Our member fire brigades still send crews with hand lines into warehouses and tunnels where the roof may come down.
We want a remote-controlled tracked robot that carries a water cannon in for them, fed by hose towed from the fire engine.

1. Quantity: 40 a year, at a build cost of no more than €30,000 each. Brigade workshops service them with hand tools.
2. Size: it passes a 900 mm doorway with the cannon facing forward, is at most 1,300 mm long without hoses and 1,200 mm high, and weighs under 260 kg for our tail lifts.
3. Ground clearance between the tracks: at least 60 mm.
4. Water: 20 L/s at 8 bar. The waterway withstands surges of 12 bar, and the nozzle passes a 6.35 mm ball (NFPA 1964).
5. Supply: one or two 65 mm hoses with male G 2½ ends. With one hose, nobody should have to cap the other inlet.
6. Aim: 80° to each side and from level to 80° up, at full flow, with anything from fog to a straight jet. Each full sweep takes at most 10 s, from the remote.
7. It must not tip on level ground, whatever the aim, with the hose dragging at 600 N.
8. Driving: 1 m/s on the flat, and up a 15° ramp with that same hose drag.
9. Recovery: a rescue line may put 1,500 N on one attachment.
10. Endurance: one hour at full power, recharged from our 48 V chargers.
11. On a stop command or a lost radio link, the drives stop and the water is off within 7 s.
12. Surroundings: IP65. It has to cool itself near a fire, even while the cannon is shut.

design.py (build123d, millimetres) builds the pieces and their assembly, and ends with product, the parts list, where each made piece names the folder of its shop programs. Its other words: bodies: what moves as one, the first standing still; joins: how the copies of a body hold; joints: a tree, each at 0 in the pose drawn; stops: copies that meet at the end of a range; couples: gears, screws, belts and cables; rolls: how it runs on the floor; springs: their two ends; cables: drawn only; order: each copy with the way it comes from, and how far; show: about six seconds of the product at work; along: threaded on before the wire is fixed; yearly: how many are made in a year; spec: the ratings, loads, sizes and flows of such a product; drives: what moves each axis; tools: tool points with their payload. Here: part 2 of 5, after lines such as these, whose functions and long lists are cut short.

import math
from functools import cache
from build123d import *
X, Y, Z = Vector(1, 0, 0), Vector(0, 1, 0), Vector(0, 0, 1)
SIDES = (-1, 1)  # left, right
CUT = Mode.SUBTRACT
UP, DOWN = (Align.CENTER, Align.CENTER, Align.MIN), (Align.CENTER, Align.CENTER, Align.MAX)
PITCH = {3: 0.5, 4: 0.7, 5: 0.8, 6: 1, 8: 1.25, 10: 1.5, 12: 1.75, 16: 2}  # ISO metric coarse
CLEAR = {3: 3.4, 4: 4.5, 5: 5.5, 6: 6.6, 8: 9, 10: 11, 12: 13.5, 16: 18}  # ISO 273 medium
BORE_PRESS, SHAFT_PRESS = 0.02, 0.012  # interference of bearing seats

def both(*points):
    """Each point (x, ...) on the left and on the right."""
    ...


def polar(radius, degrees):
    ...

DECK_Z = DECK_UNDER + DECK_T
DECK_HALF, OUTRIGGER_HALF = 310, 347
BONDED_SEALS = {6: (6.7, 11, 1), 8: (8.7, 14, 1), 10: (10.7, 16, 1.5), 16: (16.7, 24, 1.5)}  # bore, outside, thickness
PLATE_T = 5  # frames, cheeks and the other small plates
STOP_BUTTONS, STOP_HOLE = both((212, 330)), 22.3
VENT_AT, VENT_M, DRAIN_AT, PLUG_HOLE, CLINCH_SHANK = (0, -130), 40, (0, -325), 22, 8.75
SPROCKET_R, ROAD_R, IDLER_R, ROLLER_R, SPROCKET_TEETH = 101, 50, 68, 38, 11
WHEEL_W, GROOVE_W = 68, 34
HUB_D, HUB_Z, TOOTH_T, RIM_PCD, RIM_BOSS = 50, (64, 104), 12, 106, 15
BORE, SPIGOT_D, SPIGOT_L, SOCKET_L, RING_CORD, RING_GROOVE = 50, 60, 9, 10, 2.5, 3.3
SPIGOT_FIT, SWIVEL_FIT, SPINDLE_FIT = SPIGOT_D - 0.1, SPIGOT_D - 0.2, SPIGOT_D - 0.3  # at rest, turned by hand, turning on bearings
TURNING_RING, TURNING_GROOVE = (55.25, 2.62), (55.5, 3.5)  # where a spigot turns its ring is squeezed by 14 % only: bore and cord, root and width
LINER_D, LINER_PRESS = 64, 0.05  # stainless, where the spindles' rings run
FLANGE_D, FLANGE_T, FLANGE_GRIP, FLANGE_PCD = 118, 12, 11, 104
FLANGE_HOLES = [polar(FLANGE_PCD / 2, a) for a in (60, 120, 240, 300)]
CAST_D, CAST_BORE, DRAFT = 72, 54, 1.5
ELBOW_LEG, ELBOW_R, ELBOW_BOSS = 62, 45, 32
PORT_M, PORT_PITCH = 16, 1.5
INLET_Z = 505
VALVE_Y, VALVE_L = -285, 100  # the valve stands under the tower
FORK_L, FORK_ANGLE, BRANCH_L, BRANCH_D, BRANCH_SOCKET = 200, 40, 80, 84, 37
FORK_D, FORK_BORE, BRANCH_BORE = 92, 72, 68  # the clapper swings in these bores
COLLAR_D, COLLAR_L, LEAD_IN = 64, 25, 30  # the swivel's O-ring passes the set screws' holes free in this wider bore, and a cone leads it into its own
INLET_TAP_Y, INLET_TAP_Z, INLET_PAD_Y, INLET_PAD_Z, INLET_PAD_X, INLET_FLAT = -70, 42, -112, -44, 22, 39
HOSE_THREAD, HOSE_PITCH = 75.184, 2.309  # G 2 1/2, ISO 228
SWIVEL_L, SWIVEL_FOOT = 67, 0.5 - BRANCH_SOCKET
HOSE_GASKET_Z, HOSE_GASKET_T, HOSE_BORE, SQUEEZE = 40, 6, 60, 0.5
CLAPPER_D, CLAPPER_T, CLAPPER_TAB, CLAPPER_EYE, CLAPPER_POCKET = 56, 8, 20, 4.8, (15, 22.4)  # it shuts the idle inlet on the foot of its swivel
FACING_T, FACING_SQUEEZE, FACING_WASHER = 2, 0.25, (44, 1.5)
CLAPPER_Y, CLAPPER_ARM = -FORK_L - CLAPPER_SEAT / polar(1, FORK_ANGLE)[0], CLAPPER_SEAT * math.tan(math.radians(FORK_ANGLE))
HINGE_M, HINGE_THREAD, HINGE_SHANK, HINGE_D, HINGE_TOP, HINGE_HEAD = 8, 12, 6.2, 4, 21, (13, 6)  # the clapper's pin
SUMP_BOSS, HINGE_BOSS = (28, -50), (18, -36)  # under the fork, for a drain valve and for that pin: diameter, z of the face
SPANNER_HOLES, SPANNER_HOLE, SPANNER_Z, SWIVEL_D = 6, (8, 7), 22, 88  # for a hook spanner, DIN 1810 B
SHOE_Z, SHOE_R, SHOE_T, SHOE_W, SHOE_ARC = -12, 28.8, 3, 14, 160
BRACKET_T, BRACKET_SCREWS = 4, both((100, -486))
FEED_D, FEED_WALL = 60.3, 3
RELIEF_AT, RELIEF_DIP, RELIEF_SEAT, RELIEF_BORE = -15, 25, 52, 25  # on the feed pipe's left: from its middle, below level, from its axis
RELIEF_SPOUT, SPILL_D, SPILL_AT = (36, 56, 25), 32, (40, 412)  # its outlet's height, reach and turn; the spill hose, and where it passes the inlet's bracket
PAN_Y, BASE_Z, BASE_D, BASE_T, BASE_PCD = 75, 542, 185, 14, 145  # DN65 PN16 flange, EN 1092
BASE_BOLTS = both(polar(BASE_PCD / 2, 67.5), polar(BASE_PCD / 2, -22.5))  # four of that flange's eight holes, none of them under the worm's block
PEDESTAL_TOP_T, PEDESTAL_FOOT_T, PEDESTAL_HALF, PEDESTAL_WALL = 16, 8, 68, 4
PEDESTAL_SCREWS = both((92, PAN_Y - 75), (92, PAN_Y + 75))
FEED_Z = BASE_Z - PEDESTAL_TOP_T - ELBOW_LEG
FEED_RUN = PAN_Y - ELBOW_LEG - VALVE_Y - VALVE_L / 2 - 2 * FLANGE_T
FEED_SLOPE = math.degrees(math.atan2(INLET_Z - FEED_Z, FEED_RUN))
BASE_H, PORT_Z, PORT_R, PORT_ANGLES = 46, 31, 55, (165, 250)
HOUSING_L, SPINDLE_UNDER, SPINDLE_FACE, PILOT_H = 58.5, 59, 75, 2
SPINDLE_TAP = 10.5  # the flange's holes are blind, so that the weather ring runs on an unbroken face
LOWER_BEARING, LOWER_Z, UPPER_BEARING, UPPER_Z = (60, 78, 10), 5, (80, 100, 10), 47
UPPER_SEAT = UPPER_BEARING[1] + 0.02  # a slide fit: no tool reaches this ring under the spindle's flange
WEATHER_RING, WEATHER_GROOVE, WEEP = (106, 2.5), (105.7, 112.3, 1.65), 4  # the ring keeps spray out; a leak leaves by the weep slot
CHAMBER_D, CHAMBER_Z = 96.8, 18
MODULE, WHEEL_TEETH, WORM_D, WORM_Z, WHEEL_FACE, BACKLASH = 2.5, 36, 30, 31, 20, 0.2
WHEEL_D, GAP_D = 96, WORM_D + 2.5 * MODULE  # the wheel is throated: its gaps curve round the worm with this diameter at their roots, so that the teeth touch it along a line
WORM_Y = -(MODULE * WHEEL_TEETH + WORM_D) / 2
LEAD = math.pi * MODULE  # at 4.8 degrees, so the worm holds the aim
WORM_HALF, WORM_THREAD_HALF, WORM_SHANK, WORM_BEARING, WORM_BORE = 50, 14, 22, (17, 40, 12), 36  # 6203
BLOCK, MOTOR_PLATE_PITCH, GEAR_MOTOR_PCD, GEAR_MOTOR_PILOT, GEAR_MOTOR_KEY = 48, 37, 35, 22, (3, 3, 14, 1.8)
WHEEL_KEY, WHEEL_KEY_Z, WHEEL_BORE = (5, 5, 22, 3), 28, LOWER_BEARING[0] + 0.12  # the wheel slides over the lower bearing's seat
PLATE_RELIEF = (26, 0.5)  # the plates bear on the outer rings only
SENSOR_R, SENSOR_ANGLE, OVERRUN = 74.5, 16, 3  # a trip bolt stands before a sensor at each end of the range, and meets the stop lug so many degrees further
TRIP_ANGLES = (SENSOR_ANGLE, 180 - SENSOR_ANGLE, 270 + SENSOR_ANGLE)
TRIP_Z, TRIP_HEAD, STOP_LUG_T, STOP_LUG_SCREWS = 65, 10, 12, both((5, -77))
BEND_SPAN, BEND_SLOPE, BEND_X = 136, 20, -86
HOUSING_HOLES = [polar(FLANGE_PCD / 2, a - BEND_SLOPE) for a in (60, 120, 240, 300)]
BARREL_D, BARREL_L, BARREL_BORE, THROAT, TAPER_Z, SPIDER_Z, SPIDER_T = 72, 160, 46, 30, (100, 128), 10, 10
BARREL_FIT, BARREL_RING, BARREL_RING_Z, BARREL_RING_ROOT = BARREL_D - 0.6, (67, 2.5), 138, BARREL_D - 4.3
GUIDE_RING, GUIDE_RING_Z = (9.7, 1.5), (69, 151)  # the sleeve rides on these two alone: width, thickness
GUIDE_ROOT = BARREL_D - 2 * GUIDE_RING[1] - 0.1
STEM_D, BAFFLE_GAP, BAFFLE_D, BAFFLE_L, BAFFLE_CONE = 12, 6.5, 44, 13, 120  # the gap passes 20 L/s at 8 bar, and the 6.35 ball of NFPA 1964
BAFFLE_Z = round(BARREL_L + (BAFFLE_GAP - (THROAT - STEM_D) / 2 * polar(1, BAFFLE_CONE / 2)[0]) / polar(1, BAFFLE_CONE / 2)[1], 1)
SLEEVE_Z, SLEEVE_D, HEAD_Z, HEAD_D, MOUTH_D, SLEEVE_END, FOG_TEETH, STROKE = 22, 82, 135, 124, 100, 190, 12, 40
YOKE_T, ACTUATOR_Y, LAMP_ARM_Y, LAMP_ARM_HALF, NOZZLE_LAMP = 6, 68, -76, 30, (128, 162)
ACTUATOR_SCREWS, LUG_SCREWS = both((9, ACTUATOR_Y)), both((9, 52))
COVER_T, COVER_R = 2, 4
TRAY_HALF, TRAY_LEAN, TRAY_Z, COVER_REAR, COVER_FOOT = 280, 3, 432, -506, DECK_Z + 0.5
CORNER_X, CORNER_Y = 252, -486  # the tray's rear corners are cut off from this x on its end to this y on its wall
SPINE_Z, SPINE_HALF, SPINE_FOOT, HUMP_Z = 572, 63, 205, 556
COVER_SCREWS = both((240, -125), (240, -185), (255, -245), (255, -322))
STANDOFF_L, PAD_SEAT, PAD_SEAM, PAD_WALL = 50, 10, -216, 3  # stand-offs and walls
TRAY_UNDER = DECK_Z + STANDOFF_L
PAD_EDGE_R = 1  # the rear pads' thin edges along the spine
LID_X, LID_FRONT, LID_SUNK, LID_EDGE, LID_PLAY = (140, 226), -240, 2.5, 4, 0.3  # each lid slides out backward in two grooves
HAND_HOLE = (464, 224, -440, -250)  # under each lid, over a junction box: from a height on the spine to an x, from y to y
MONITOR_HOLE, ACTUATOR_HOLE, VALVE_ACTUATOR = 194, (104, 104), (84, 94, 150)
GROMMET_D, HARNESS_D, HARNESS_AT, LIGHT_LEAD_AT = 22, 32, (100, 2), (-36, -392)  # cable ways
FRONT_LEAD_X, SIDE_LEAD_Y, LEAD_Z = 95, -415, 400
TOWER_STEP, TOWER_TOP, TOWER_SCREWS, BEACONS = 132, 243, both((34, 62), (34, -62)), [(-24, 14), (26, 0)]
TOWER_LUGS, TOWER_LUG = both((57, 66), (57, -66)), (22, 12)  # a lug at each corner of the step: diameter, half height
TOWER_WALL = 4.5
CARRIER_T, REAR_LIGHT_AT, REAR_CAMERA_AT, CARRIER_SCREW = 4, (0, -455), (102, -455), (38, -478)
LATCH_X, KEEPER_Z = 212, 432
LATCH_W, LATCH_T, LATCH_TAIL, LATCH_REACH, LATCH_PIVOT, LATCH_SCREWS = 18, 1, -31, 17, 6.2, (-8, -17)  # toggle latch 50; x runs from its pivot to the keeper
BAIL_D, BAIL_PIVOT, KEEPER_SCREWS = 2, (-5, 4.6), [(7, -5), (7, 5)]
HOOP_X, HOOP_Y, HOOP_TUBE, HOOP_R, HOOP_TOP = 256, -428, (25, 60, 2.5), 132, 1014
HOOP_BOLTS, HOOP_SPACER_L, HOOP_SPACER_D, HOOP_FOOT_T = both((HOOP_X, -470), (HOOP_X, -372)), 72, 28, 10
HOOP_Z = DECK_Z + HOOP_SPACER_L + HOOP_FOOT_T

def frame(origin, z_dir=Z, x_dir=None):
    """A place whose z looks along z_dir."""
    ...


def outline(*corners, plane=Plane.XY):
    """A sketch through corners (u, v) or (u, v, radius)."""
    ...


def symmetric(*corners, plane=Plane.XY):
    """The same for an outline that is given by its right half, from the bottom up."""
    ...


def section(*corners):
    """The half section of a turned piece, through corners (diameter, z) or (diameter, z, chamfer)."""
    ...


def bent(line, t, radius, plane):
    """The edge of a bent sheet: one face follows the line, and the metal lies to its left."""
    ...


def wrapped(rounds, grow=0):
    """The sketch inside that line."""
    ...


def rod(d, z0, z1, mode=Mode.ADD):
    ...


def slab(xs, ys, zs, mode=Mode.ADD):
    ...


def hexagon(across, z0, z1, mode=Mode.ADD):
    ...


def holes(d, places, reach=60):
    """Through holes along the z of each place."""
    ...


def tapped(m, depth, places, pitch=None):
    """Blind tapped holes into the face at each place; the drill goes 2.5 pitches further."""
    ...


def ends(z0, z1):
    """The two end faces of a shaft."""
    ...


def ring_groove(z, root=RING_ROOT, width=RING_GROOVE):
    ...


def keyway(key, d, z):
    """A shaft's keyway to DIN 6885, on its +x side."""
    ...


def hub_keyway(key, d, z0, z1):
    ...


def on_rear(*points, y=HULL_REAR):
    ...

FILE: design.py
def make_sprocket_rim():
    """A smooth dish on each side of the teeth carries the track's tension."""
    step, width, d = (GROOVE_W - TOOTH_T) / 2, (WHEEL_W - TOOTH_T) / 2, 2 * SPROCKET_R
    with BuildPart() as rim:
        revolve(section((80, 0), (128, 0), (128, step), (d, step, 1), (d, width, 2), (d - 16, width), (d - 16, RIM_BOSS), (80, RIM_BOSS)), Axis.Z)
        with PolarLocations(RIM_PCD / 2, 4, 45):
            Hole(CLEAR[8] / 2)
    return rim.part


def make_shaft_end_plate():
    with BuildPart() as plate:
        rod(44, 0, PLATE_T)
        Hole(CLEAR[10] / 2)
    return plate.part


# ---------------------------------------------------------------- waterway

@cache
def cast_flange(shape="oval", stock=0):
    """A cast flange whose face lies on z = 0, with x in the parting plane. Its back slopes away from the parting."""
    tip = FLANGE_D / 2 + 2
    back = FLANGE_T + tip * math.tan(math.radians(DRAFT))
    proud = stock + (back - FLANGE_T if stock else 0)
    lobes = [(*p, 8) for p in FLANGE_HOLES]
    with BuildPart() as flange:
        if shape == "oval":
            extrude(wrapped([(0, 0, 41), *lobes[:2], (0, 0.001, 41), *lobes[2:]]), amount=20, both=True)
        else:
            rod(FLANGE_D, -20, 20)
        extrude(outline((-tip, -FLANGE_T), (0, -back), (tip, -FLANGE_T), (tip, stock), *([(0, proud)] if stock else []), (-tip, stock), plane=Plane.YZ), amount=tip, both=True,
                mode=Mode.INTERSECT)
        revolve(section((0, -FLANGE_T), (CAST_D + 9, -FLANGE_T), (CAST_D - 2, -FLANGE_T - 6), (0, -FLANGE_T - 6)), Axis.Z)  # blend into the pipe
    return flange.part


def socket(place, depth=SOCKET_L, lift=0, d=SPIGOT_D):
    """The counterbore that takes a spigot or a liner, with a lead-in."""
    cutter = revolve(section((0, -depth), (d, -depth), (d, lift - 0.8), (d + 1.6, lift), (0, lift)), Axis.Z, mode=Mode.PRIVATE)
    add(place * cutter, mode=CUT)


def spot_faced(place):
    """Four screw holes in a cast flange, spot-faced from behind."""
    with Locations(*[place * Pos(*p) for p in FLANGE_HOLES]):
        rod(CLEAR[6], -FLANGE_GRIP, 1, CUT)
        rod(12, -FLANGE_GRIP - 5, -FLANGE_GRIP, CUT)


ELBOW_FACES = [frame((ELBOW_LEG, 0, 0), X, Y), frame((0, ELBOW_LEG, 0), Y, -X)]
ELBOW_PORT = frame((-ELBOW_BOSS, 0, 0), -X)


def elbow_run(d, past):
    """The elbow's outside or its passage, to past beyond each face."""
    with BuildPart() as run:
        with BuildLine() as path:
            FilletPolyline((ELBOW_LEG + past, 0), (0, 0), (0, ELBOW_LEG + past), radius=ELBOW_R)
        with BuildSketch(Plane((ELBOW_LEG + past, 0), x_dir=Y, z_dir=X)):
            Circle(d / 2)
        sweep(path=path.line)
    return run.part


def elbow_body(stock=0):
    with BuildPart() as body:
        add(elbow_run(CAST_D, -6))
        with Locations(*ELBOW_FACES):
            add(cast_flange("oval", stock))
        with Locations(ELBOW_PORT):
            rod(30, -28, stock)
        fillet(body.edges(Select.NEW), 3)
        if stock:
            with Locations(ELBOW_PORT * Pos(0, 0, stock)):
                Cone(15, 1, 1.4, align=UP)  # draft
    return body.part


def make_elbow():
    with BuildPart() as elbow:
        add(elbow_body())
        add(elbow_run(CAST_BORE, 1), mode=CUT)
        for face in ELBOW_FACES:
            socket(face)
            spot_faced(face)
        with Locations(ELBOW_PORT):
            rod(PORT_M, -ELBOW_BOSS - 2, 1, CUT)
    return elbow.part


BEND_FACES = [frame((0, 0, 0), X, Y), frame((-SPINDLE_FACE, BEND_SPAN, 0), X, Y)]
BEND_HOLES = [polar(FLANGE_PCD / 2, a + BEND_SLOPE) for a in (30, 150, 210, 330)]
GAUGE_BOSS = Pos(BEND_X, BEND_SPAN / 2, 38) * Pos(polar(BEND_SPAN / 2 + 17, 245))  # the middle of its top


def bend_run(d, past):
    with BuildPart() as run:
        with BuildLine() as path:
            Line((past, 0), (BEND_X, 0))
            ThreePointArc((BEND_X, 0), (BEND_X - BEND_SPAN / 2, BEND_SPAN / 2), (BEND_X, BEND_SPAN))
            Line((BEND_X, BEND_SPAN), (past - SPINDLE_FACE, BEND_SPAN))
        with BuildSketch(Plane((past, 0), x_dir=Z, z_dir=X)):
            Circle(d / 2)
        sweep(path=path.line)
    return run.part


def bend_body(stock=0):
    with BuildPart() as body:
        add(bend_run(CAST_D, -6))
        with Locations(GAUGE_BOSS):
            Cone(12, 11, 23, align=DOWN)  # blank boss for a gauge
        fillet(body.edges(Select.NEW), 2)
        add(BEND_FACES[0] * cast_flange("round", stock))
        add(BEND_FACES[1] * cast_flange("oval", stock and stock + PILOT_H))
    return body.part


def make_return_bend():
    with BuildPart() as bend:
        add(bend_body())
        with Locations(BEND_FACES[1]):
            rod(LOWER_BEARING[1] - 0.1, 0, PILOT_H)  # pilot of the tilt housing
        add(bend_run(CAST_BORE, PILOT_H + 1), mode=CUT)
        socket(BEND_FACES[0])
        socket(BEND_FACES[1], lift=PILOT_H, d=LINER_D)
        holes(6, [BEND_FACES[0] * Pos(*p) for p in BEND_HOLES], 15)
        spot_faced(BEND_FACES[1])
    return bend.part


INLET_FACE = frame((0, 0, 0), Y, -X)
BRANCHES = [frame((0, -FORK_L, 0), (side * polar(1, FORK_ANGLE)[1], -polar(1, FORK_ANGLE)[0], 0), Z) * Pos(0, 0, BRANCH_L) for side in SIDES]
SUMP_PORTS = [frame((0, -FORK_L, SUMP_BOSS[1]), -Z), frame((0, CLAPPER_Y, HINGE_BOSS[1]), -Z)]  # drain valve, clapper's pin
LEAD_IN_L = (COLLAR_D - SPIGOT_D) / 2 / math.tan(math.radians(LEAD_IN))


def inlet_run(stem, chamber, branch, past, branch_past):
    """The inlet's outside or its passage: a stem that swells to a round chamber, and two branches."""
    with BuildPart() as run:
        with BuildSketch(Plane.XY):
            with BuildLine():
                Polyline((0, -FORK_L - chamber / 2), (0, past), (stem / 2, past), (stem / 2, -130), (chamber / 2, -165), (chamber / 2, -FORK_L))
                RadiusArc((chamber / 2, -FORK_L), (0, -FORK_L - chamber / 2), chamber / 2)
            make_face()
        revolve(axis=Axis.Y)
        with Locations(*BRANCHES):
            rod(branch, 6 - BRANCH_L, branch_past)
    return run.part


def inlet_core(past):
    """The passage to past beyond each face, with a pocket in the crotch for the clapper's eye."""
    with BuildPart() as core:
        add(inlet_run(CAST_BORE, FORK_BORE, BRANCH_BORE, past, -BRANCH_SOCKET))
        with Locations(*BRANCHES):
            rod(CAST_BORE, -BRANCH_SOCKET, past)
        with Locations((0, CLAPPER_Y)):
            Cylinder(CLAPPER_POCKET[0] / 2, CLAPPER_POCKET[1])
    return core.part


def inlet_body(stock=0):
    with BuildPart() as body:
        add(inlet_run(CAST_D, FORK_D, BRANCH_D, -6, stock))
        fillet([edge for edge in body.edges() if edge.geom_type not in (GeomType.CIRCLE, GeomType.LINE)], 3)
        add(INLET_FACE * cast_flange("oval", stock))
        if stock:
            with Locations(*[branch * Pos(0, 0, stock) for branch in BRANCHES]):
                Cone(BRANCH_D / 2, CAST_BORE / 2 - 1, 1.4, align=UP)  # draft
        with Locations((0, INLET_TAP_Y, 30)):
            Cone(14, 13, INLET_TAP_Z + stock - 30, align=UP)  # boss of the sprinkler's branch
        fillet(body.edges(Select.NEW), 3)
        with BuildSketch(Plane.XY.offset(-8)):
            with Locations((0, INLET_PAD_Y)):
                SlotCenterToCenter(2 * INLET_PAD_X, 24)
        extrude(amount=INLET_PAD_Z - stock + 8, taper=DRAFT)  # pad for the bracket
        fillet([edge for edge in body.edges(Select.NEW) if edge.center().Z < -15], 3)
        for port, (d, _) in zip(SUMP_PORTS, (SUMP_BOSS, HINGE_BOSS)):
            with Locations(port * Pos(0, 0, stock)):
                Cone(d / 2 + 1, d / 2, 28, align=DOWN)
            fillet(body.edges(Select.NEW), 2)
    return body.part


def make_inlet():
    with BuildPart() as inlet:
        add(inlet_body())
        add(inlet_core(1), mode=CUT)
        socket(INLET_FACE)
        holes(CLEAR[6], [INLET_FACE * Pos(*p) for p in FLANGE_HOLES], FLANGE_T + 3)
        for side in SIDES:  # flats for the screws' heads
            slab((-50, 50), (-FLANGE_GRIP - 12, -FLANGE_GRIP), (side * INLET_FLAT, side * 60), CUT)
        for branch in BRANCHES:
            socket(branch, COLLAR_L, d=COLLAR_D)
            with Locations(branch * Pos(0, 0, -COLLAR_L)):
                Cone(SPIGOT_D / 2, COLLAR_D / 2, LEAD_IN_L, align=DOWN, mode=CUT)
                rod(SPIGOT_D, COLLAR_L - BRANCH_SOCKET - 1, 0, CUT)
        holes(8, [(branch * Pos(0, 0, SHOE_Z)).position for branch in BRANCHES])
        holes(10, [(0, INLET_TAP_Y, INLET_TAP_Z)], 20)
        tapped(8, 14, [frame((x, y, INLET_PAD_Z), -Z) for x, y in both((INLET_PAD_X, INLET_PAD_Y))])
        holes(PORT_M, SUMP_PORTS[:1], 25)
        with Locations((0, CLAPPER_Y)):
            rod(HINGE_BOSS[0] + 6, HINGE_BOSS[1] - 10, HINGE_BOSS[1], CUT)  # spot face
            rod(HINGE_M, HINGE_BOSS[1], HINGE_BOSS[1] + HINGE_THREAD + 2, CUT)
            rod(HINGE_M - PITCH[HINGE_M], HINGE_BOSS[1], 0, CUT)
            rod(HINGE_D + 0.2, 0, HINGE_TOP + 1, CUT)
    return inlet.part


def make_clapper():
    """Its eye lies along y. One hose throws it over on the other inlet's seat; with two it stands between them."""
    with BuildPart() as clapper:
        with BuildSketch():
            add(outline((-CLAPPER_T / 2, -CLAPPER_TAB / 2), (CLAPPER_ARM, -CLAPPER_TAB / 2), (CLAPPER_ARM, CLAPPER_TAB / 2), (-CLAPPER_T / 2, CLAPPER_TAB / 2)))
            with Locations((CLAPPER_ARM, 0)):
                Circle(CLAPPER_D / 2)
        extrude(amount=CLAPPER_T / 2, both=True)
        holes(5.2, [(CLAPPER_ARM, 0)])
        holes(CLAPPER_EYE, [frame((0, 0, 0), Y)])  # loose, so that the facing finds its seat
    return clapper.part


def make_clapper_facing():
    return ring(5, CLAPPER_D, 0, FACING_T)


def make_clapper_washer():
    return ring(5.2, FACING_WASHER[0], 0, FACING_WASHER[1])


HINGE_Z = HINGE_BOSS[1] - BONDED_SEALS[HINGE_M][2]


def make_clapper_pin():
    """The clapper rests on its shoulder, and its tip stands in the crotch above."""
    shoulder, tip, (across, head) = -CLAPPER_TAB / 2 - HINGE_Z - 0.1, HINGE_TOP - HINGE_Z, HINGE_HEAD
    with BuildPart() as pin:
        revolve(section((0, 0), (HINGE_SHANK, 0), (HINGE_SHANK, 2.5), (HINGE_M, 2.5), (HINGE_M, HINGE_THREAD, 0.6), (HINGE_SHANK, HINGE_THREAD), (HINGE_SHANK, shoulder), (HINGE_D, shoulder),
                        (HINGE_D, tip, 0.8), (0, tip)), Axis.Z)
        hexagon(across, -head, 0)
    return pin.part


SPANNER_PLACES = [Rot(0, 0, (k + 0.5) * 360 / SPANNER_HOLES) * frame((SWIVEL_D / 2, 0, SPANNER_Z), X) for k in range(SPANNER_HOLES)]


def make_hose_swivel():
    """Open at full bore; its foot is the clapper's seat."""
    foot, collar, floor, roof = SWIVEL_FOOT, 0.5 - COLLAR_L, HOSE_GASKET_Z, HOSE_GASKET_Z + HOSE_GASKET_T - 2 * SQUEEZE
    with BuildPart() as swivel:
        revolve(section((BORE, foot), (SWIVEL_FIT, foot, 0.8), (SWIVEL_FIT, collar), (COLLAR_D - 0.2, collar, 0.8), (COLLAR_D - 0.2, 0), (78, 0, 1), (78, 11), (SWIVEL_D, 17),
                        (SWIVEL_D, SWIVEL_L, 2), (HOSE_THREAD, SWIVEL_L, 1), (HOSE_THREAD, roof), (77, roof), (77, floor), (HOSE_BORE, floor), (HOSE_BORE, 18), (BORE, 0)), Axis.Z)
        ring_groove(foot + 5, *TURNING_GROOVE)
        ring_groove(SHOE_Z, 2 * SHOE_R - 0.2, SHOE_W + 0.4)
        for z in (29, 53):
            ring_groove(z, SWIVEL_D - 3, 4)  # grip
        with Locations(*SPANNER_PLACES):
            rod(SPANNER_HOLE[0], -SPANNER_HOLE[1], 1, CUT)
    return swivel.part


def make_swivel_shoe():
    """Two lie in the swivel's groove, each on a set screw's tip, and hold the swivel in against the water."""
    with BuildPart() as shoe:
        with BuildSketch(Plane.XZ.rotated((0, 0, -SHOE_ARC / 2))):
            with Locations((SHOE_R + SHOE_T / 2, 0)):
                Rectangle(SHOE_T, SHOE_W)
        revolve(axis=Axis.Z, revolution_arc=SHOE_ARC)
        holes(8.2, [frame((SHOE_R, 0, 0), X)], 2 * SHOE_T)
    return shoe.part


def make_hose_gasket():
    with BuildPart() as gasket:
        rod(76.5, 0, HOSE_GASKET_T)
        Hole(HOSE_BORE / 2)
    return gasket.part


def make_joint_sleeve():
    half = SOCKET_L - 0.3
    with BuildPart() as sleeve:
        revolve(section((BORE, -half), (SPIGOT_FIT, -half, 0.8), (SPIGOT_FIT, half, 0.8), (BORE, half)), Axis.Z)
        for side in SIDES:
            ring_groove(side * SPIGOT_L / 2)
    return sleeve.part


def make_pipe_flange():
    """One set of holes is clear for the valve's screws, the other tapped for the elbow's."""
    with BuildPart() as flange:
        revolve(section((BORE, -FLANGE_T), (FLANGE_D - 2, -FLANGE_T, 0.5), (FLANGE_D - 2, 0, 0.5), (SPIGOT_FIT, 0), (SPIGOT_FIT, SPIGOT_L, 0.8), (BORE, SPIGOT_L)), Axis.Z)
        ring_groove(SPIGOT_L / 2)
        holes(CLEAR[6], FLANGE_HOLES)
        holes(6, [(y, x) for x, y in FLANGE_HOLES])
    return flange.part


FEED_L = math.hypot(FEED_RUN, INLET_Z - FEED_Z)
RELIEF_BRANCH = frame((0, 0, RELIEF_AT), (*polar(1, 90 - RELIEF_DIP), 0), -Z)


def make_feed_pipe():
    with BuildPart() as pipe:
        rod(FEED_D, -FEED_L, FEED_L)
        Hole(FEED_D / 2 - FEED_WALL)
        for side in SIDES:
            split(bisect_by=Plane((0, 0, side * FEED_L / 2), z_dir=Vector(-polar(1, FEED_SLOPE)[1], 0, polar(1, FEED_SLOPE)[0]) * side), keep=Keep.BOTTOM)
        with Locations(RELIEF_BRANCH):
            rod(RELIEF_BORE, 0, FEED_D, CUT)
    return pipe.part


BRACKET_Y, BRACKET_WEB = VALVE_Y - VALVE_L / 2 + INLET_PAD_Y, -466


def make_inlet_bracket():
    top, web, heel = INLET_Z + INLET_PAD_Z, BRACKET_WEB, BRACKET_SCREWS[0][1] - 14
    with BuildPart() as bracket:
        extrude(bent([(heel, DECK_Z), (web, DECK_Z), (web, top - BRACKET_T), (BRACKET_Y + 16, top - BRACKET_T)], BRACKET_T, 4, Plane.YZ), amount=125, both=True)
        extrude(symmetric((125, 0), (125, DECK_Z + 20), (80, top - 20), (80, top + 1), plane=Plane.XZ), amount=600, both=True, mode=Mode.INTERSECT)
        holes(CLEAR[6], [(x, y, DECK_Z) for x, y in BRACKET_SCREWS], 6)
        holes(CLEAR[8], [(x, y, top) for x, y in both((INLET_PAD_X, BRACKET_Y))], 6)
        holes(SPILL_D + 1, on_rear(SPILL_AT, y=web), 6)
    return bracket.part


def make_pedestal_foot():
    with BuildPart() as foot:
        extrude(outline((-110, -92, 10), (-60, -92), (-60, 52, 10), (60, 52, 10), (60, -92), (110, -92, 10), (110, 92, 10), (-110, 92, 10)), amount=PEDESTAL_FOOT_T, dir=Z)
        holes(CLEAR[8], [(x, y - PAN_Y) for x, y in PEDESTAL_SCREWS])
    return foot.part


def make_pedestal_channel():
    half, front, height, notch = PEDESTAL_HALF, 62, BASE_Z - PEDESTAL_TOP_T - DECK_Z - PEDESTAL_FOOT_T, (26, 26, 6)
    with BuildPart() as channel:
        extrude(bent([(half, -52), (half, front), (-half, front), (-half, -52)], PEDESTAL_WALL, 4, Plane.XY), amount=height, dir=Z)
        with Locations(*[(*p, height) for p in BASE_BOLTS]):
            Box(*notch, align=DOWN, mode=CUT)  # keeps the weld off the base bolts' threads
    return channel.part


def make_pedestal_top():
    edge, (front_x, front_y), (side_x, side_y) = PEDESTAL_HALF + 4, *BASE_BOLTS[1::2]
    with BuildPart() as top:
        with BuildSketch():
            add(symmetric((edge, -56, 8), (edge, 66, 8)))
            with Locations((0, front_y)):
                SlotCenterToCenter(2 * front_x, 34)
            with Locations((0, side_y)):
                SlotCenterToCenter(2 * side_x, 34)
        extrude(amount=-PEDESTAL_TOP_T, dir=Z)
        Hole(SPIGOT_D / 2 + 0.5)
        holes(6, [(y, x) for x, y in FLANGE_HOLES])
        holes(16, BASE_BOLTS)
    return top.part


BASE_PORTS = [frame((*polar(PORT_R, angle), PORT_Z), (*polar(1, angle), 0), Z) for angle in PORT_ANGLES]
BASE_SPIGOT = PEDESTAL_TOP_T + SPIGOT_L
BASE_SCREW_Z = 10


def make_monitor_base():
    pilot = LOWER_BEARING[1] - 0.1
    with BuildPart() as base:
        revolve(section((BORE, -BASE_SPIGOT), (SPIGOT_FIT, -BASE_SPIGOT, 0.8), (SPIGOT_FIT, 0), (BASE_D, 0, 1), (BASE_D, BASE_T, 1), (FLANGE_D - 2, BASE_T), (FLANGE_D - 2, BASE_H),
                        (pilot, BASE_H), (pilot, BASE_H + PILOT_H, 0.5), (BORE, BASE_H + PILOT_H)), Axis.Z)
        socket(Pos(0, 0, BASE_H), lift=PILOT_H, d=LINER_D)
        ring_groove(SPIGOT_L / 2 - BASE_SPIGOT)
        holes(CLEAR[16], BASE_BOLTS)
        with Locations(*[frame((*p, 0), -Z) for p in HOUSING_HOLES]):
            CounterBoreHole(CLEAR[6] / 2, 5.5, BASE_SCREW_Z, BASE_H + 1)
        with Locations(*BASE_PORTS):
            rod(29, 0, 5, CUT)
            rod(6, BORE / 2 - PORT_R - 3, 0, CUT)
        tapped(PORT_M, 13, BASE_PORTS, PORT_PITCH)
    return base.part


def make_seal_liner():
    with BuildPart() as liner:
        revolve(section((SPIGOT_D, -SOCKET_L), (LINER_D + LINER_PRESS, -SOCKET_L, 0.5), (LINER_D + LINER_PRESS, PILOT_H), (SPIGOT_D, PILOT_H, 0.8)), Axis.Z)
    return liner.part


def make_port_cap():
    with BuildPart() as cap:
        revolve(section((0, -11), (PORT_M, -11, 1), (PORT_M, -3), (13.6, -3), (13.6, 0), (24, 0), (24, 6), (30, 6), (30, 20, 1.5), (0, 20)), Axis.Z)
        holes(6, [frame((0, 0, 13), X)])  # for a tommy bar
    return cap.part


# ---------------------------------------------------------------- pan and tilt swivels

WORM_ENDS = [frame((side * WORM_HALF, WORM_Y, WORM_Z), X * side, Z) for side in SIDES]
PLATE_HOLES = [(x * MOTOR_PLATE_PITCH / 2, y * MOTOR_PLATE_PITCH / 2) for x in SIDES for y in SIDES]
BLOCK_Y, BLOCK_Z = WORM_Y - BLOCK / 2, (WORM_Z - BLOCK / 2, WORM_Z + BLOCK / 2)
NIPPLE = frame((0, BLOCK_Y, WORM_Z), -Y)
SENSORS = [Rot(0, 0, side * SENSOR_ANGLE) * Pos(0, -SENSOR_R, BLOCK_Z[1]) for side in SIDES]


def housing_sketch():
    with BuildSketch() as sketch:
        Circle(FLANGE_D / 2)
        Rectangle(2 * WORM_HALF, -BLOCK_Y, align=(Align.CENTER, Align.MAX))
        fillet(sketch.vertices().group_by(Axis.Y)[1], 12)
        fillet(sketch.vertices().group_by(Axis.Y)[0], 1)
    return sketch.sketch

def make_swivel_housing():
    lower, upper, lip, (inner, outer, depth) = LOWER_BEARING[1] - BORE_PRESS, UPPER_SEAT, LOWER_Z + LOWER_BEARING[2], WEATHER_GROOVE
    with BuildPart() as housing:
        rod(FLANGE_D, 0, HOUSING_L)
        extrude(Pos(0, 0, BLOCK_Z[0]) * housing_sketch(), amount=BLOCK, dir=Z)
        revolve(section((0, 0), (lower + 1, 0), (lower, 0.5), (lower, lip), (73, lip), (73, CHAMBER_Z), (CHAMBER_D, CHAMBER_Z), (CHAMBER_D, UPPER_Z), (upper, UPPER_Z),
                        (upper, HOUSING_L - 0.5), (upper + 1, HOUSING_L), (0, HOUSING_L)), Axis.Z, mode=CUT)
        revolve(section((inner, HOUSING_L), (inner, HOUSING_L - depth), (outer, HOUSING_L - depth), (outer, HOUSING_L)), Axis.Z, mode=CUT)
        slab((-WEEP / 2, WEEP / 2), (-FLANGE_D / 2, 0), (0, WEEP), CUT)
        holes(WORM_BORE, [frame((0, WORM_Y, WORM_Z), X)])
        seat = WORM_BEARING[1] - BORE_PRESS
        seat = revolve(section((0, -WORM_BEARING[2]), (seat, -WORM_BEARING[2]), (seat, -0.5), (seat + 1, 0), (0, 0)), Axis.Z, mode=Mode.PRIVATE)
        with Locations(*WORM_ENDS):
            add(seat, mode=CUT)
        tapped(6, 11, [frame((*p, 0), -Z) for p in HOUSING_HOLES])
        tapped(4, 8.5, [end * Pos(*p) for end in WORM_ENDS for p in PLATE_HOLES])
        tapped(3, 6, SENSORS)
        tapped(5, 9.5, [Pos(*p, BLOCK_Z[1]) for p in STOP_LUG_SCREWS])
        holes(6, [NIPPLE], 10)
    return housing.part


def make_stop_lug():
    """Each flank lies along the head of a trip bolt that has run past its sensor."""
    flank = [tuple((Rot(0, 0, SENSOR_ANGLE - OVERRUN) * Pos(-TRIP_HEAD / 2, -r)).position)[:2] for r in (84, FLANGE_D / 2 + 1)]
    with BuildPart() as lug:
        extrude(symmetric(*flank), amount=STOP_LUG_T, dir=Z)
        holes(CLEAR[5], STOP_LUG_SCREWS)
    return lug.part


TRIPS = [frame((*polar(FLANGE_D / 2, angle), TRIP_Z), (*polar(1, angle), 0), Z) for angle in TRIP_ANGLES]


def make_spindle():
    seat, wheel_top, under, top = LOWER_BEARING[0] + BORE_PRESS, WORM_Z + WHEEL_FACE / 2, SPINDLE_UNDER, SPINDLE_FACE + SPIGOT_L
    upper, shoulder = UPPER_BEARING[0] + BORE_PRESS, UPPER_Z + UPPER_BEARING[2]
    with BuildPart() as spindle:
        revolve(section((BORE, -SPIGOT_L), (SPINDLE_FIT, -SPIGOT_L, 0.8), (SPINDLE_FIT, LOWER_Z), (seat, LOWER_Z + 1.5), (seat, wheel_top), (upper, wheel_top, 0.8), (upper, shoulder),
                        (85, shoulder), (85, under), (FLANGE_D, under, 0.5),
                        (FLANGE_D, SPINDLE_FACE, 0.5), (SPIGOT_FIT, SPINDLE_FACE), (SPIGOT_FIT, top, 0.8), (BORE, top)), Axis.Z)
        ring_groove(-SPIGOT_L / 2, *TURNING_GROOVE)
        ring_groove(SPINDLE_FACE + SPIGOT_L / 2)
        ring_groove(LOWER_Z - 2.15 / 2, 57, 2.15)  # DIN 471
        keyway(WHEEL_KEY, LOWER_BEARING[0], WHEEL_KEY_Z)
        tapped(6, SPINDLE_TAP, [(*p, SPINDLE_FACE) for p in FLANGE_HOLES])
        tapped(6, 10, TRIPS)
    return spindle.part


def tooth_gap(h):
    """The section of the gap on +x, at h from the wheel's middle. There the worm's section is a rack with curved flanks, which rolls on the pitch circle."""
    pitch_r, slope, tip = MODULE * WHEEL_TEETH / 2, math.tan(math.radians(20)), math.sqrt(GAP_D ** 2 / 4 - h ** 2)
    wound = lambda u: LEAD * math.atan2(h, u) / math.tau

    def touched(u, side):
        """The point that the worm's flank touches at u from its axis."""
        radius, depth = math.hypot(u, h), u - WORM_D / 2
        along_rack = wound(u) + side * (LEAD / 4 + BACKLASH / 2 - (radius - WORM_D / 2) * slope)
        contact = depth / (side * slope * u / radius + LEAD * h / math.tau / radius ** 2)
        return Vector(pitch_r - depth, contact).rotate(Axis.Z, math.degrees((along_rack - contact) / pitch_r))

    rim = -WORM_Y - WHEEL_D / 2
    fall, rise = ([touched(u, side) for u in (rim, (rim + tip) / 2, tip)] for side in SIDES)
    with BuildSketch(Plane.XY.offset(WORM_Z + h)) as sketch:
        with BuildLine():
            ThreePointArc(*fall)
            ThreePointArc(fall[-1], polar(-WORM_Y - tip, math.degrees(wound(tip) / pitch_r)), rise[-1])
            ThreePointArc(*reversed(rise))
            Line(rise[0], fall[0])
        make_face()
    return sketch.sketch


def worm_wheel_blank():
    hub, z0, z1 = LOWER_Z + LOWER_BEARING[2], WORM_Z - WHEEL_FACE / 2, WORM_Z + WHEEL_FACE / 2
    return section((WHEEL_BORE, hub, 0.4), (65.5, hub), (70, hub + 2.5), (70, z0), (WHEEL_D, z0), (WHEEL_D, z1), (WHEEL_BORE, z1, 0.5))


WHEEL_THROAT_R = WORM_D / 2 - MODULE


def wheel_gap():
    return loft([tooth_gap(k * (WHEEL_FACE + 0.4) / 6) for k in range(-3, 4)])


def make_worm_wheel():
    gap = wheel_gap()
    with BuildPart() as wheel:
        revolve(worm_wheel_blank(), Axis.Z)
        with Locations((0, 0, WORM_Z)):
            Torus(-WORM_Y, WHEEL_THROAT_R, mode=CUT)
        with PolarLocations(0, WHEEL_TEETH):
            add(gap, mode=CUT)
        hub_keyway(WHEEL_KEY, LOWER_BEARING[0], 0, HOUSING_L)
    return wheel.part


WORM_ROOT, WORM_TIP = WORM_D - 2.5 * MODULE, WORM_D + 2 * MODULE
WORM_GAP = LEAD / 2 - 2.5 * MODULE * math.tan(math.radians(20))  # width of the thread's groove at its root


def worm_blank():
    """The motor's shaft goes into the end at +z, a hexagon key for turning by hand into the other."""
    journal, seat, thread = WORM_BEARING[0] + SHAFT_PRESS, WORM_HALF - WORM_BEARING[2], WORM_THREAD_HALF
    with BuildPart() as blank:
        revolve(section((0, -WORM_HALF), (journal, -WORM_HALF, 0.5), (journal, -seat), (WORM_SHANK, -seat), (WORM_SHANK, -thread - 4), (WORM_TIP, -thread), (WORM_TIP, thread),
                        (WORM_SHANK, thread + 4), (WORM_SHANK, seat), (journal, seat), (journal, WORM_HALF, 0.5), (0, WORM_HALF)), Axis.Z)
        rod(10, WORM_HALF - 19, WORM_HALF, CUT)
        rod(6, -WORM_HALF, 12 - WORM_HALF, CUT)
    return blank.part


def make_worm():
    """Right-hand, one start; at z = 0 the groove lies on +x."""
    flank = (WORM_TIP + 1 - WORM_ROOT) / 2 * math.tan(math.radians(20))
    groove = outline((WORM_ROOT / 2, -WORM_GAP / 2), (WORM_TIP / 2 + 0.5, -WORM_GAP / 2 - flank), (WORM_TIP / 2 + 0.5, WORM_GAP / 2 + flank), (WORM_ROOT / 2, WORM_GAP / 2),
                     plane=Plane.XZ)
    turn = sweep(groove, Helix(LEAD, LEAD, WORM_D / 2), is_frenet=True)
    with BuildPart() as worm:
        add(worm_blank())
        for k in range(-3, 3):
            add(Pos(0, 0, k * LEAD) * turn, mode=CUT)
        hexagon(6, -WORM_HALF, 8 - WORM_HALF, CUT)
        hub_keyway(GEAR_MOTOR_KEY, 10, WORM_HALF - 15.5, WORM_HALF)
    return worm.part


def make_motor_plate():
    with BuildPart() as plate:
        with BuildSketch():
            RectangleRounded(BLOCK, BLOCK, 4)
        extrude(amount=PLATE_T)
        Hole(GEAR_MOTOR_PILOT / 2 + 0.1)
        rod(PLATE_RELIEF[0], 0, PLATE_RELIEF[1], CUT)
        holes(CLEAR[4], PLATE_HOLES)
        with Locations(frame((0, 0, 0), -Z)):
            with PolarLocations(GEAR_MOTOR_PCD / 2, 4):
                CounterSinkHole(CLEAR[4] / 2, 4.6, counter_sink_angle=90)
    return plate.part


def make_end_plate():
    with BuildPart() as plate:
        with BuildSketch():
            RectangleRounded(BLOCK, BLOCK, 4)
        extrude(amount=PLATE_T)
        Hole(PLUG_HOLE / 2)
        rod(PLATE_RELIEF[0], 0, PLATE_RELIEF[1], CUT)
        holes(CLEAR[4], PLATE_HOLES)
    return plate.part


# ---------------------------------------------------------------- nozzle

def make_nozzle_body():
    shoulder = SPIDER_Z + SPIDER_T
    with BuildPart() as body:
        revolve(section((BORE, -SPIGOT_L), (SPIGOT_FIT, -SPIGOT_L, 0.8), (SPIGOT_FIT, 0), (FLANGE_D, 0, 0.5), (FLANGE_D, FLANGE_T, 0.5), (BARREL_FIT, FLANGE_T),
                        (BARREL_FIT, BARREL_L, 1), (THROAT, BARREL_L), (THROAT, TAPER_Z[1]), (BARREL_BORE, TAPER_Z[0]), (BARREL_BORE, shoulder), (BORE, shoulder)), Axis.Z)
        ring_groove(-SPIGOT_L / 2)
        ring_groove(BARREL_RING_Z, BARREL_RING_ROOT)
        for z in GUIDE_RING_Z:
            ring_groove(z, GUIDE_ROOT, GUIDE_RING[0] + 0.2)
        rod(53, SPIDER_Z - 2.15, SPIDER_Z, CUT)  # DIN 472
        holes(CLEAR[6], FLANGE_HOLES)
    return body.part


def make_spider():
    with BuildPart() as spider:
        with BuildSketch():
            Circle(9)
            with PolarLocations(0, 3, 90):
                Rectangle(BORE, 6, align=(Align.MIN, Align.CENTER))
            Circle(BORE / 2 - 0.15, mode=Mode.INTERSECT)
        extrude(amount=SPIDER_T)
        holes(8.4, [(0, 0)])
    return spider.part


def make_baffle_stem():
    foot = SPIDER_Z + SPIDER_T
    with BuildPart() as stem:
        revolve(section((0, foot), (STEM_D, foot, 0.5), (STEM_D, BAFFLE_Z, 0.5), (0, BAFFLE_Z)), Axis.Z)
        tapped(8, 17, ends(foot, BAFFLE_Z))
    return stem.part


def make_baffle():
    rise = (BAFFLE_D - STEM_D) / 2 / math.tan(math.radians(BAFFLE_CONE / 2))
    with BuildPart() as baffle:
        revolve(section((8.4, 0), (STEM_D, 0), (BAFFLE_D, rise), (BAFFLE_D, BAFFLE_L, 0.5), (8.4, BAFFLE_L)), Axis.Z)
    return baffle.part


def make_pattern_sleeve():
    """Drawn back, its cone and teeth throw fog; pushed forward, its bore gathers the jet."""
    with BuildPart() as sleeve:
        revolve(section((BARREL_D, SLEEVE_Z, 1), (SLEEVE_D, SLEEVE_Z, 1), (SLEEVE_D, HEAD_Z), (HEAD_D, HEAD_Z, 3), (HEAD_D, SLEEVE_END - 14), (HEAD_D - 10, SLEEVE_END), (MOUTH_D, SLEEVE_END),
                        (MOUTH_D, 174), (BARREL_D, 160)), Axis.Z)
        with PolarLocations(MOUTH_D / 2 - 4, FOG_TEETH):
            slab((0, 20), (-6, 6), (SLEEVE_END - 12, SLEEVE_END), CUT)
        tapped(4, 10, [frame((*p, HEAD_Z), -Z) for p in LUG_SCREWS])
    return sleeve.part


def make_sleeve_lug():
    with BuildPart() as lug:
        extrude(symmetric((16, LUG_SCREWS[0][1] - 8, 3), (16, 60), (9, ACTUATOR_Y + 9, 5)), amount=-YOKE_T, dir=Z)
        holes(CLEAR[4], LUG_SCREWS)
        holes(CLEAR[5], [(0, ACTUATOR_Y)])
    return lug.part


def make_nozzle_yoke():
    """A ring behind which the nozzle is bolted: its ear carries the actuator, and its arm the lamp."""
    (lamp_x, lamp_z), under, half = NOZZLE_LAMP, LAMP_ARM_Y - YOKE_T, LAMP_ARM_HALF
    with BuildPart() as yoke:
        with BuildSketch(Plane.XY.offset(FLANGE_T)):
            Circle(FLANGE_D / 2 + 2)
            add(symmetric((18, 0), (18, ACTUATOR_Y + 14, 6)))
        extrude(amount=YOKE_T)
        extrude(bent([(0, FLANGE_T), (under, FLANGE_T), (under, 60)][::-1], YOKE_T, 2 * YOKE_T, Plane.YZ), amount=half, both=True)
        extrude(outline((-half, 60), (half, 60), (half, lamp_z - 20, 20), (lamp_x + 20, lamp_z - 20, 8), (lamp_x + 20, lamp_z + 20, 8), (-half, lamp_z + 20, 30),
                        plane=Plane.XZ.offset(-LAMP_ARM_Y)), amount=YOKE_T, dir=-Y)
        holes(BARREL_FIT + 0.6, [(0, 0)], 20)
        holes(6, FLANGE_HOLES, 20)
        holes(CLEAR[4], ACTUATOR_SCREWS, 20)
        holes(CLEAR[8], [frame((lamp_x, LAMP_ARM_Y, lamp_z), Y)], 10)
    return yoke.part


# ---------------------------------------------------------------- cover, tower and hoop

def flank(a, b):
    """The facet through two points (x, z), the lower first, and its twin on the left."""
    return [Plane((side * a[0], 0, a[1]), z_dir=(side * (b[1] - a[1]), 0, a[0] - b[0])) for side in SIDES]


def slope(a, b, way):
    """The facet through two points (y, z), the lower first, that looks forward (1) or back (-1)."""
    return [Plane((0, a[0], a[1]), z_dir=(0, way * (b[1] - a[1]), way * (a[0] - b[0])))]


def corner(a, b, c):
    """The facet through three points on the right, anticlockwise from outside, and its twin."""
    normal = (Vector(b) - Vector(a)).cross(Vector(c) - Vector(a))
    return [Plane((side * a[0], a[1], a[2]), z_dir=(side * normal.X, normal.Y, normal.Z)) for side in SIDES]


def roof(z):
    return [Plane.XY.offset(z)]


def faceted(facets, inset=0):
    """The solid that stands on the cover's foot under these facets."""
    with BuildPart() as solid:
        slab((-400, 400), (-600, 400), (COVER_FOOT, 900))
        for facet in facets:
            split(bisect_by=facet.offset(-inset), keep=Keep.BOTTOM)
    return solid.part


def spine_x(z):
    return SPINE_FOOT + (SPINE_HALF - SPINE_FOOT) * (z - DECK_Z) / (SPINE_Z - DECK_Z)


TRAY_TOP = TRAY_UNDER + COVER_T
SADDLE = [(TRAY_HALF, COVER_FOOT), (TRAY_HALF - TRAY_LEAN, TRAY_TOP), (spine_x(TRAY_TOP), TRAY_TOP), (SPINE_HALF, SPINE_Z)]
TRAY_WALLS, SPINE_FLANK = flank(*SADDLE[:2]), flank(*SADDLE[2:])
HUMP_SIDES = flank((TRAY_HALF + 6, DECK_Z), (TRAY_HALF + 2, 440)) + flank((TRAY_HALF + 2, 440), (250, 492)) + flank((250, 492), (135, HUMP_Z)) + roof(HUMP_Z)
HUMP_BACK = slope((-100, TRAY_TOP), (-28, HUMP_Z), -1)
HUMP_FRONT = slope((205, DECK_Z), (184, HUMP_Z), 1) + corner((TRAY_HALF + 6, 10, DECK_Z), (150, 205, DECK_Z), (110, 184, HUMP_Z))
HUMP_BACK_PLANE = Plane(HUMP_BACK[0].offset(-COVER_T / 2).origin, x_dir=X, z_dir=HUMP_BACK[0].z_dir)


def saddle_sketch(plane=Plane.XY):
    """The outside of the tray and the spine, seen from behind."""
    return symmetric(SADDLE[0], *[(*p, COVER_R + COVER_T * outer) for p, outer in zip(SADDLE[1:], (1, 0, 1))], plane=plane)


def folded(facets):
    """The room under a sheet that is folded along these facets."""
    with BuildPart() as room:
        add(faceted(facets, COVER_T))
        fillet([edge for edge in room.edges() if sum(abs(facet.to_local_coords(edge.center()).Z + COVER_T) < 0.001 for facet in facets) == 2], COVER_R)
    return room.part


@cache
def hump_inside():
    """The room in the hump. Its sheets meet on their inner edges, and the welds fill the open corners."""
    with BuildPart() as room:
        add(folded(HUMP_SIDES))
        add(folded(HUMP_FRONT), mode=Mode.INTERSECT)
        split(bisect_by=HUMP_BACK[0].offset(-COVER_T), keep=Keep.BOTTOM)
    return room.part


def hump_sheet(front):
    normals = [(face, face.normal_at()) for face in hump_inside().faces()]
    return Solid.thicken(Shell([face for face, n in normals if (n.Y > 0.01 if front else abs(n.Y) < 0.01 and n.Z > -0.5)]), COVER_T)


def on_facet(facet, point, way):
    """The place on a facet that is met from a point along a way."""
    return frame(Vector(point) + way * ((facet.origin - Vector(point)).dot(facet.z_dir) / way.dot(facet.z_dir)), facet.z_dir)


SPINE_FRONT = on_facet(HUMP_BACK[0].offset(-COVER_T), (0, 0, HUMP_Z - COVER_T), Y).position.Y
GROMMETS = [Pos(*HARNESS_AT, HUMP_Z), Pos(*LIGHT_LEAD_AT, SPINE_Z), *[on_facet(HUMP_FRONT[0], (side * FRONT_LEAD_X, 0, LEAD_Z), Y) for side in SIDES],
            *[on_facet(facet, (0, SIDE_LEAD_Y, LEAD_Z), X) for facet in TRAY_WALLS], *[Pos(p) for p in both((HOOP_X, HOOP_Y, TRAY_TOP))]]
KEEPERS = [frame((side * LATCH_X, COVER_REAR - COVER_T, KEEPER_Z), -Y, Z) for side in SIDES]
LATCHES = [keeper * Pos(-LATCH_REACH, 0) for keeper in KEEPERS]
TRAY_CORNER = [(CORNER_X, COVER_REAR, COVER_FOOT), (TRAY_HALF - COVER_T, CORNER_Y, COVER_FOOT), (TRAY_HALF - COVER_T - TRAY_LEAN, CORNER_Y, TRAY_TOP),
               (CORNER_X - TRAY_LEAN, COVER_REAR, TRAY_TOP)]  # the inside of the right one
CORNER_PLANES = [Plane(facet.origin, (side * (TRAY_HALF - COVER_T - CORNER_X), CORNER_Y - COVER_REAR), facet.z_dir) for facet, side in zip(corner(*TRAY_CORNER[:3]), SIDES)]


def make_cover():
    """A low tray on each side of a spine over the pipework."""
    z, x, y0, y1 = HAND_HOLE
    edge, square = Vector(spine_x(z), z), Vector(SPINE_FLANK[1].z_dir.X, SPINE_FLANK[1].z_dir.Z) * 5
    hand_hole = [tuple(edge + square)[:2], tuple(edge - square)[:2], (spine_x(TRAY_TOP) - 10, TRAY_TOP - 10), (x, TRAY_TOP - 10), (x, z)]
    cut_off = [(CORNER_X - TRAY_LEAN, COVER_REAR), (DECK_HALF, COVER_REAR), (DECK_HALF, CORNER_Y), (TRAY_HALF - 9, CORNER_Y), tuple(on_facet(CORNER_PLANES[1], (TRAY_HALF - 9, 0, TRAY_TOP), Y).position)[:2]]
    with BuildPart() as cover:
        extrude(bent([*SADDLE, *[(-u, v) for u, v in reversed(SADDLE)]], COVER_T, COVER_R, Plane.XZ.offset(-COVER_REAR)), amount=SPINE_FRONT - COVER_REAR, dir=Y)
        for side in SIDES:
            extrude(outline(*[(side * u, v) for u, v in hand_hole], plane=Plane.XZ.offset(-y0)), amount=y1 - y0, dir=Y, mode=CUT)
            extrude(outline(*[(side * u, v) for u, v in cut_off]), amount=SPINE_Z, dir=Z, mode=CUT)
        with BuildSketch(Plane((0, VALVE_Y, SPINE_Z))):
            RectangleRounded(*ACTUATOR_HOLE, 6)
        extrude(amount=-COVER_T, mode=CUT)
        holes(GROMMET_D, [GROMMETS[1], *GROMMETS[4:]], 5)
        holes(CLEAR[5], [(x, VALVE_Y + y, SPINE_Z) for x, y in TOWER_SCREWS], 10)
        holes(CLEAR[8], [(*REAR_LIGHT_AT, SPINE_Z)], 10)
        holes(CLEAR[6], [(*CARRIER_SCREW, SPINE_Z), *[(x, y, TRAY_Z) for x, y in COVER_SCREWS]], 10)
        holes(HOOP_SPACER_D + 1, [(x, y, TRAY_Z) for x, y in HOOP_BOLTS], 10)
    return cover.part


def make_cover_end():
    """Closes the tray and the spine; its arch drops over the inlet."""
    with BuildPart() as end:
        with BuildSketch():
            add(saddle_sketch())
            add(symmetric((112, DECK_Z), (49, INLET_Z - 22), (49, INLET_Z)), mode=CUT)
            with Locations((0, INLET_Z)):
                Circle(49, mode=CUT)
            for side in SIDES:
                add(outline(*[(side * u, v) for u, v in ((CORNER_X, COVER_FOOT), (DECK_HALF, COVER_FOOT), (DECK_HALF, TRAY_TOP), (CORNER_X - TRAY_LEAN, TRAY_TOP))]), mode=CUT)
        extrude(amount=COVER_T)
        holes(2.2, both(*[(LATCH_X, KEEPER_Z - LATCH_REACH + u) for u in LATCH_SCREWS]))
    return end.part


def make_cover_corner():
    """One across each rear corner of the tray."""
    with BuildPart() as plate:
        extrude(outline(*[tuple(CORNER_PLANES[1].to_local_coords(Vector(p)))[:2] for p in TRAY_CORNER]), amount=COVER_T / 2, both=True)
    return plate.part


def make_cover_cap():
    """Closes the spine where it stands above the hump."""
    with BuildPart() as cap:
        extrude(saddle_sketch(), amount=COVER_T, dir=Z)
        split(bisect_by=Plane((0, HUMP_Z), z_dir=Y))
    return cap.part


def make_hump():
    with BuildPart() as hump:
        add(hump_sheet(front=False))
        holes(MONITOR_HOLE, [(0, PAN_Y, HUMP_Z)], 5)
        holes(HARNESS_D, GROMMETS[:1], 5)
    return hump.part


def make_hump_front():
    with BuildPart() as front:
        add(hump_sheet(front=True))
        holes(GROMMET_D, GROMMETS[2:4], 5)
    return front.part


def make_hump_back():
    """One on each side of the spine."""
    beside = hump_inside() & Pos(SPINE_HALF, -300, TRAY_TOP) * Box(300, 600, 300, align=Align.MIN) - extrude(saddle_sketch(Plane.XZ), amount=300, both=True)
    face = beside.faces().sort_by(Axis(HUMP_BACK_PLANE.origin, HUMP_BACK_PLANE.z_dir))[-1]
    with BuildPart() as back:
        extrude(HUMP_BACK_PLANE.to_local_coords(face), amount=COVER_T, dir=Z)
    return back.part


PLINTH_Z = HOOP_Z - HOOP_FOOT_T - 0.7
PLINTH = [(TRAY_HALF - 6, PLINTH_Z), (230, PLINTH_Z), (100, 516)]
LID_PLANE = Plane(flank(*PLINTH[1:])[1].offset(-LID_SUNK).origin, x_dir=Y, z_dir=flank(*PLINTH[1:])[1].z_dir)  # the right lid's top


def pad_body(y0, y1, corners, room, room_y):
    """A pad on the cover's right shoulder, hollowed from below, with a boss for each screw. corners: its top, from the outer edge in to the spine."""
    (x1, z1), screws = corners[-1], [(x, y) for x, y in COVER_SCREWS if x > 0 and y0 < y < y1]
    top = outline((TRAY_HALF - 5, TRAY_TOP), *[(*c, 6) for c in corners[:-1]], (x1, z1), (x1, TRAY_TOP), plane=Plane.XZ.offset(-y1))
    with BuildPart() as pad:
        extrude(top, amount=y1 - y0, dir=-Y)
        extrude(outline(*room, plane=Plane.XZ.offset(-room_y[0])), amount=room_y[1] - room_y[0], dir=Y, mode=CUT)
        with Locations(*screws):
            rod(20, TRAY_TOP, z1)
        extrude(top, amount=y1 - y0, dir=-Y, mode=Mode.INTERSECT)
        with Locations(*[(x, y, z1 + 1) for x, y in screws]):
            CounterBoreHole(CLEAR[6] / 2, 6.5, z1 + 1 - TRAY_TOP - PAD_SEAT)
        split(bisect_by=SPINE_FLANK[1].offset(1.5))
    return pad.part


def front_pad(side):
    y0, y1, corners = PAD_SEAM + 2, -40, [(266, 470), (236, 484), (100, 512)]
    room = [(TRAY_HALF - 5 - PAD_WALL, TRAY_TOP), (corners[0][0] - PAD_WALL, corners[0][1] - PAD_WALL), *[(x - 1, z - PAD_WALL - 0.5) for x, z in corners[1:]], (corners[-1][0] - 1, TRAY_TOP)]
    with BuildPart() as pad:
        add(pad_body(y0, y1, corners, room, (y0 + PAD_WALL, y1)))
        split(bisect_by=HUMP_BACK[0].offset(1.5))
        if side < 0:
            mirror(about=Plane.YZ, mode=Mode.REPLACE)
    return pad.part


def lid_span():
    """The lid's bay across its slope, in the lid's plane."""
    return sorted(LID_PLANE.to_local_coords(on_facet(LID_PLANE, (x, 0, 0), Z).position).Y for x in LID_X)


def rear_pad(side):
    """The plinth under the hoop, and the frame in whose grooves the lid slides."""
    y0, y1, (v0, v1), inner, outer = COVER_REAR, PAD_SEAM - 2, lid_span(), LID_X[1] + 8, TRAY_HALF - 6 - PAD_WALL
    room = [(outer, TRAY_TOP), (outer, PLINTH_Z - PAD_WALL), (inner, PLINTH_Z - PAD_WALL), (inner, TRAY_TOP)]
    with BuildPart() as pad:
        add(pad_body(y0, y1, PLINTH, room, (CORNER_Y, y1 - PAD_WALL)))
        slab(LID_X, (y0, LID_FRONT), (TRAY_TOP, SPINE_Z), CUT)
        fillet(pad.faces().sort_by(Axis(SPINE_FLANK[1].origin, SPINE_FLANK[1].z_dir))[0].edges().filter_by(Axis.Y).sort_by(Axis.Z)[1:], PAD_EDGE_R)
        with Locations(LID_PLANE.location):
            slab((y0, LID_FRONT + LID_EDGE + LID_PLAY), (v0 - LID_EDGE - LID_PLAY, v1 + LID_EDGE + LID_PLAY), (-COVER_T - LID_PLAY, LID_PLAY), CUT)
        holes(HOOP_SPACER_D + 1, [(x, y, TRAY_Z) for x, y in HOOP_BOLTS if x > 0])
        holes(14, [(HOOP_X, HOOP_Y, TRAY_Z)])
        split(bisect_by=CORNER_PLANES[1].offset(1), keep=Keep.BOTTOM)
        if side < 0:
            mirror(about=Plane.YZ, mode=Mode.REPLACE)
    return pad.part


def lid(side):
    """Its rear end is folded down, and carries the keeper."""
    (v0, v1), rear, margin = lid_span(), COVER_REAR - COVER_T, 2.5
    with BuildPart() as sheet:
        extrude(bent([(LID_FRONT + LID_EDGE, 0), (rear, 0), (rear, -60)], COVER_T, COVER_T, Plane(LID_PLANE.from_local_coords((0, v0 + margin, 0)), x_dir=Y, z_dir=-LID_PLANE.y_dir)),
                amount=v1 - v0 - 2 * margin, dir=LID_PLANE.y_dir)
        with Locations(LID_PLANE.location):
            slab((rear + 8, LID_FRONT + LID_EDGE), (v0 - LID_EDGE, v1 + LID_EDGE), (-COVER_T, 0))
        split(bisect_by=Plane.XY.offset(TRAY_TOP + 0.5))
        split(bisect_by=SPINE_FLANK[1].offset(1.5))
        holes(2.2, [KEEPERS[1] * Pos(*p) for p in KEEPER_SCREWS], 3)
        if side < 0:
            mirror(about=Plane.YZ, mode=Mode.REPLACE)
    return sheet.part


def make_left_lid():
    return lid(-1)


def make_right_lid():
    return lid(1)


def make_left_front_pad():
    return front_pad(-1)


def make_right_front_pad():
    return front_pad(1)


def make_left_rear_pad():
    return rear_pad(-1)


def make_right_rear_pad():
    return rear_pad(1)


def octagon(half_x, half_y, cut, z):
    return symmetric((half_x - cut, -half_y, 6), (half_x, cut - half_y, 6), (half_x, half_y - cut, 6), (half_x - cut, half_y, 6), plane=Plane.XY.offset(z))


TOWER_SECTIONS = [(58, 71, 16, 0), (66, 74, 24, TOWER_STEP - 22), (73.8, 80.8, 28, TOWER_STEP - 10), (74, 81, 28, TOWER_STEP - 5), (73.8, 80.8, 28, TOWER_STEP),
                  (69, 75, 28, TOWER_STEP + 4), (66.5, 72.5, 27, TOWER_TOP - 6), (62, 67, 25, TOWER_TOP)]  # half width, half length, corner, z; drafted from the step


def tower_room(below):
    """The inside, drafted on below the foot."""
    wall = lambda x, y, cut, z: octagon(x - TOWER_WALL, y - TOWER_WALL, cut - 0.6 * TOWER_WALL, z)
    foot, under, low, _, high, over, neck, _ = TOWER_SECTIONS
    with BuildPart() as room:
        loft([wall(foot[0] - below / 25, foot[1] - below / 25, foot[2], -below), wall(*foot), wall(*under), wall(*low[:3], low[3] + 2), wall(*high[:3], high[3] - 2),
              wall(*over[:3], over[3] - 2), wall(*neck[:3], neck[3] - 3), octagon(58.5, 64.5, 23, TOWER_TOP - TOWER_WALL)], ruled=True)
        with Locations(*TOWER_SCREWS):
            rod(16, 0, 16, CUT)
    return room.part


def tower_body():
    d, half = TOWER_LUG
    lug = revolve(outline((0, -half), (d / 2 - 0.6, -half, 4), (d / 2, 0), (d / 2 - 0.6, half, 4), (0, half), plane=Plane.XZ), Axis.Z, mode=Mode.PRIVATE)
    with BuildPart() as body:
        loft([octagon(*corners) for corners in TOWER_SECTIONS], ruled=True)
        with Locations(*[(*p, max(TOWER_SECTIONS)[3]) for p in TOWER_LUGS]):
            add(lug)
    return body.part


def make_tower():
    """The stepped hood over the valve's actuator."""
    with BuildPart() as tower:
        add(tower_body())
        add(tower_room(1), mode=CUT)
        tapped(5, 10, [frame((*p, 0), -Z) for p in TOWER_SCREWS])
        holes(STOP_HOLE, [(*p, TOWER_TOP) for p in BEACONS], 10)
    return tower.part


def make_rear_carrier():
    with BuildPart() as carrier:
        extrude(outline((-54, -490, 8), (54, -490, 8), (135, -478, 8), (135, -432, 8), (-54, -426, 8)), amount=CARRIER_T, dir=Z)
        holes(CLEAR[8], [REAR_LIGHT_AT, REAR_CAMERA_AT])
        holes(CLEAR[6], [CARRIER_SCREW])
    return carrier.part
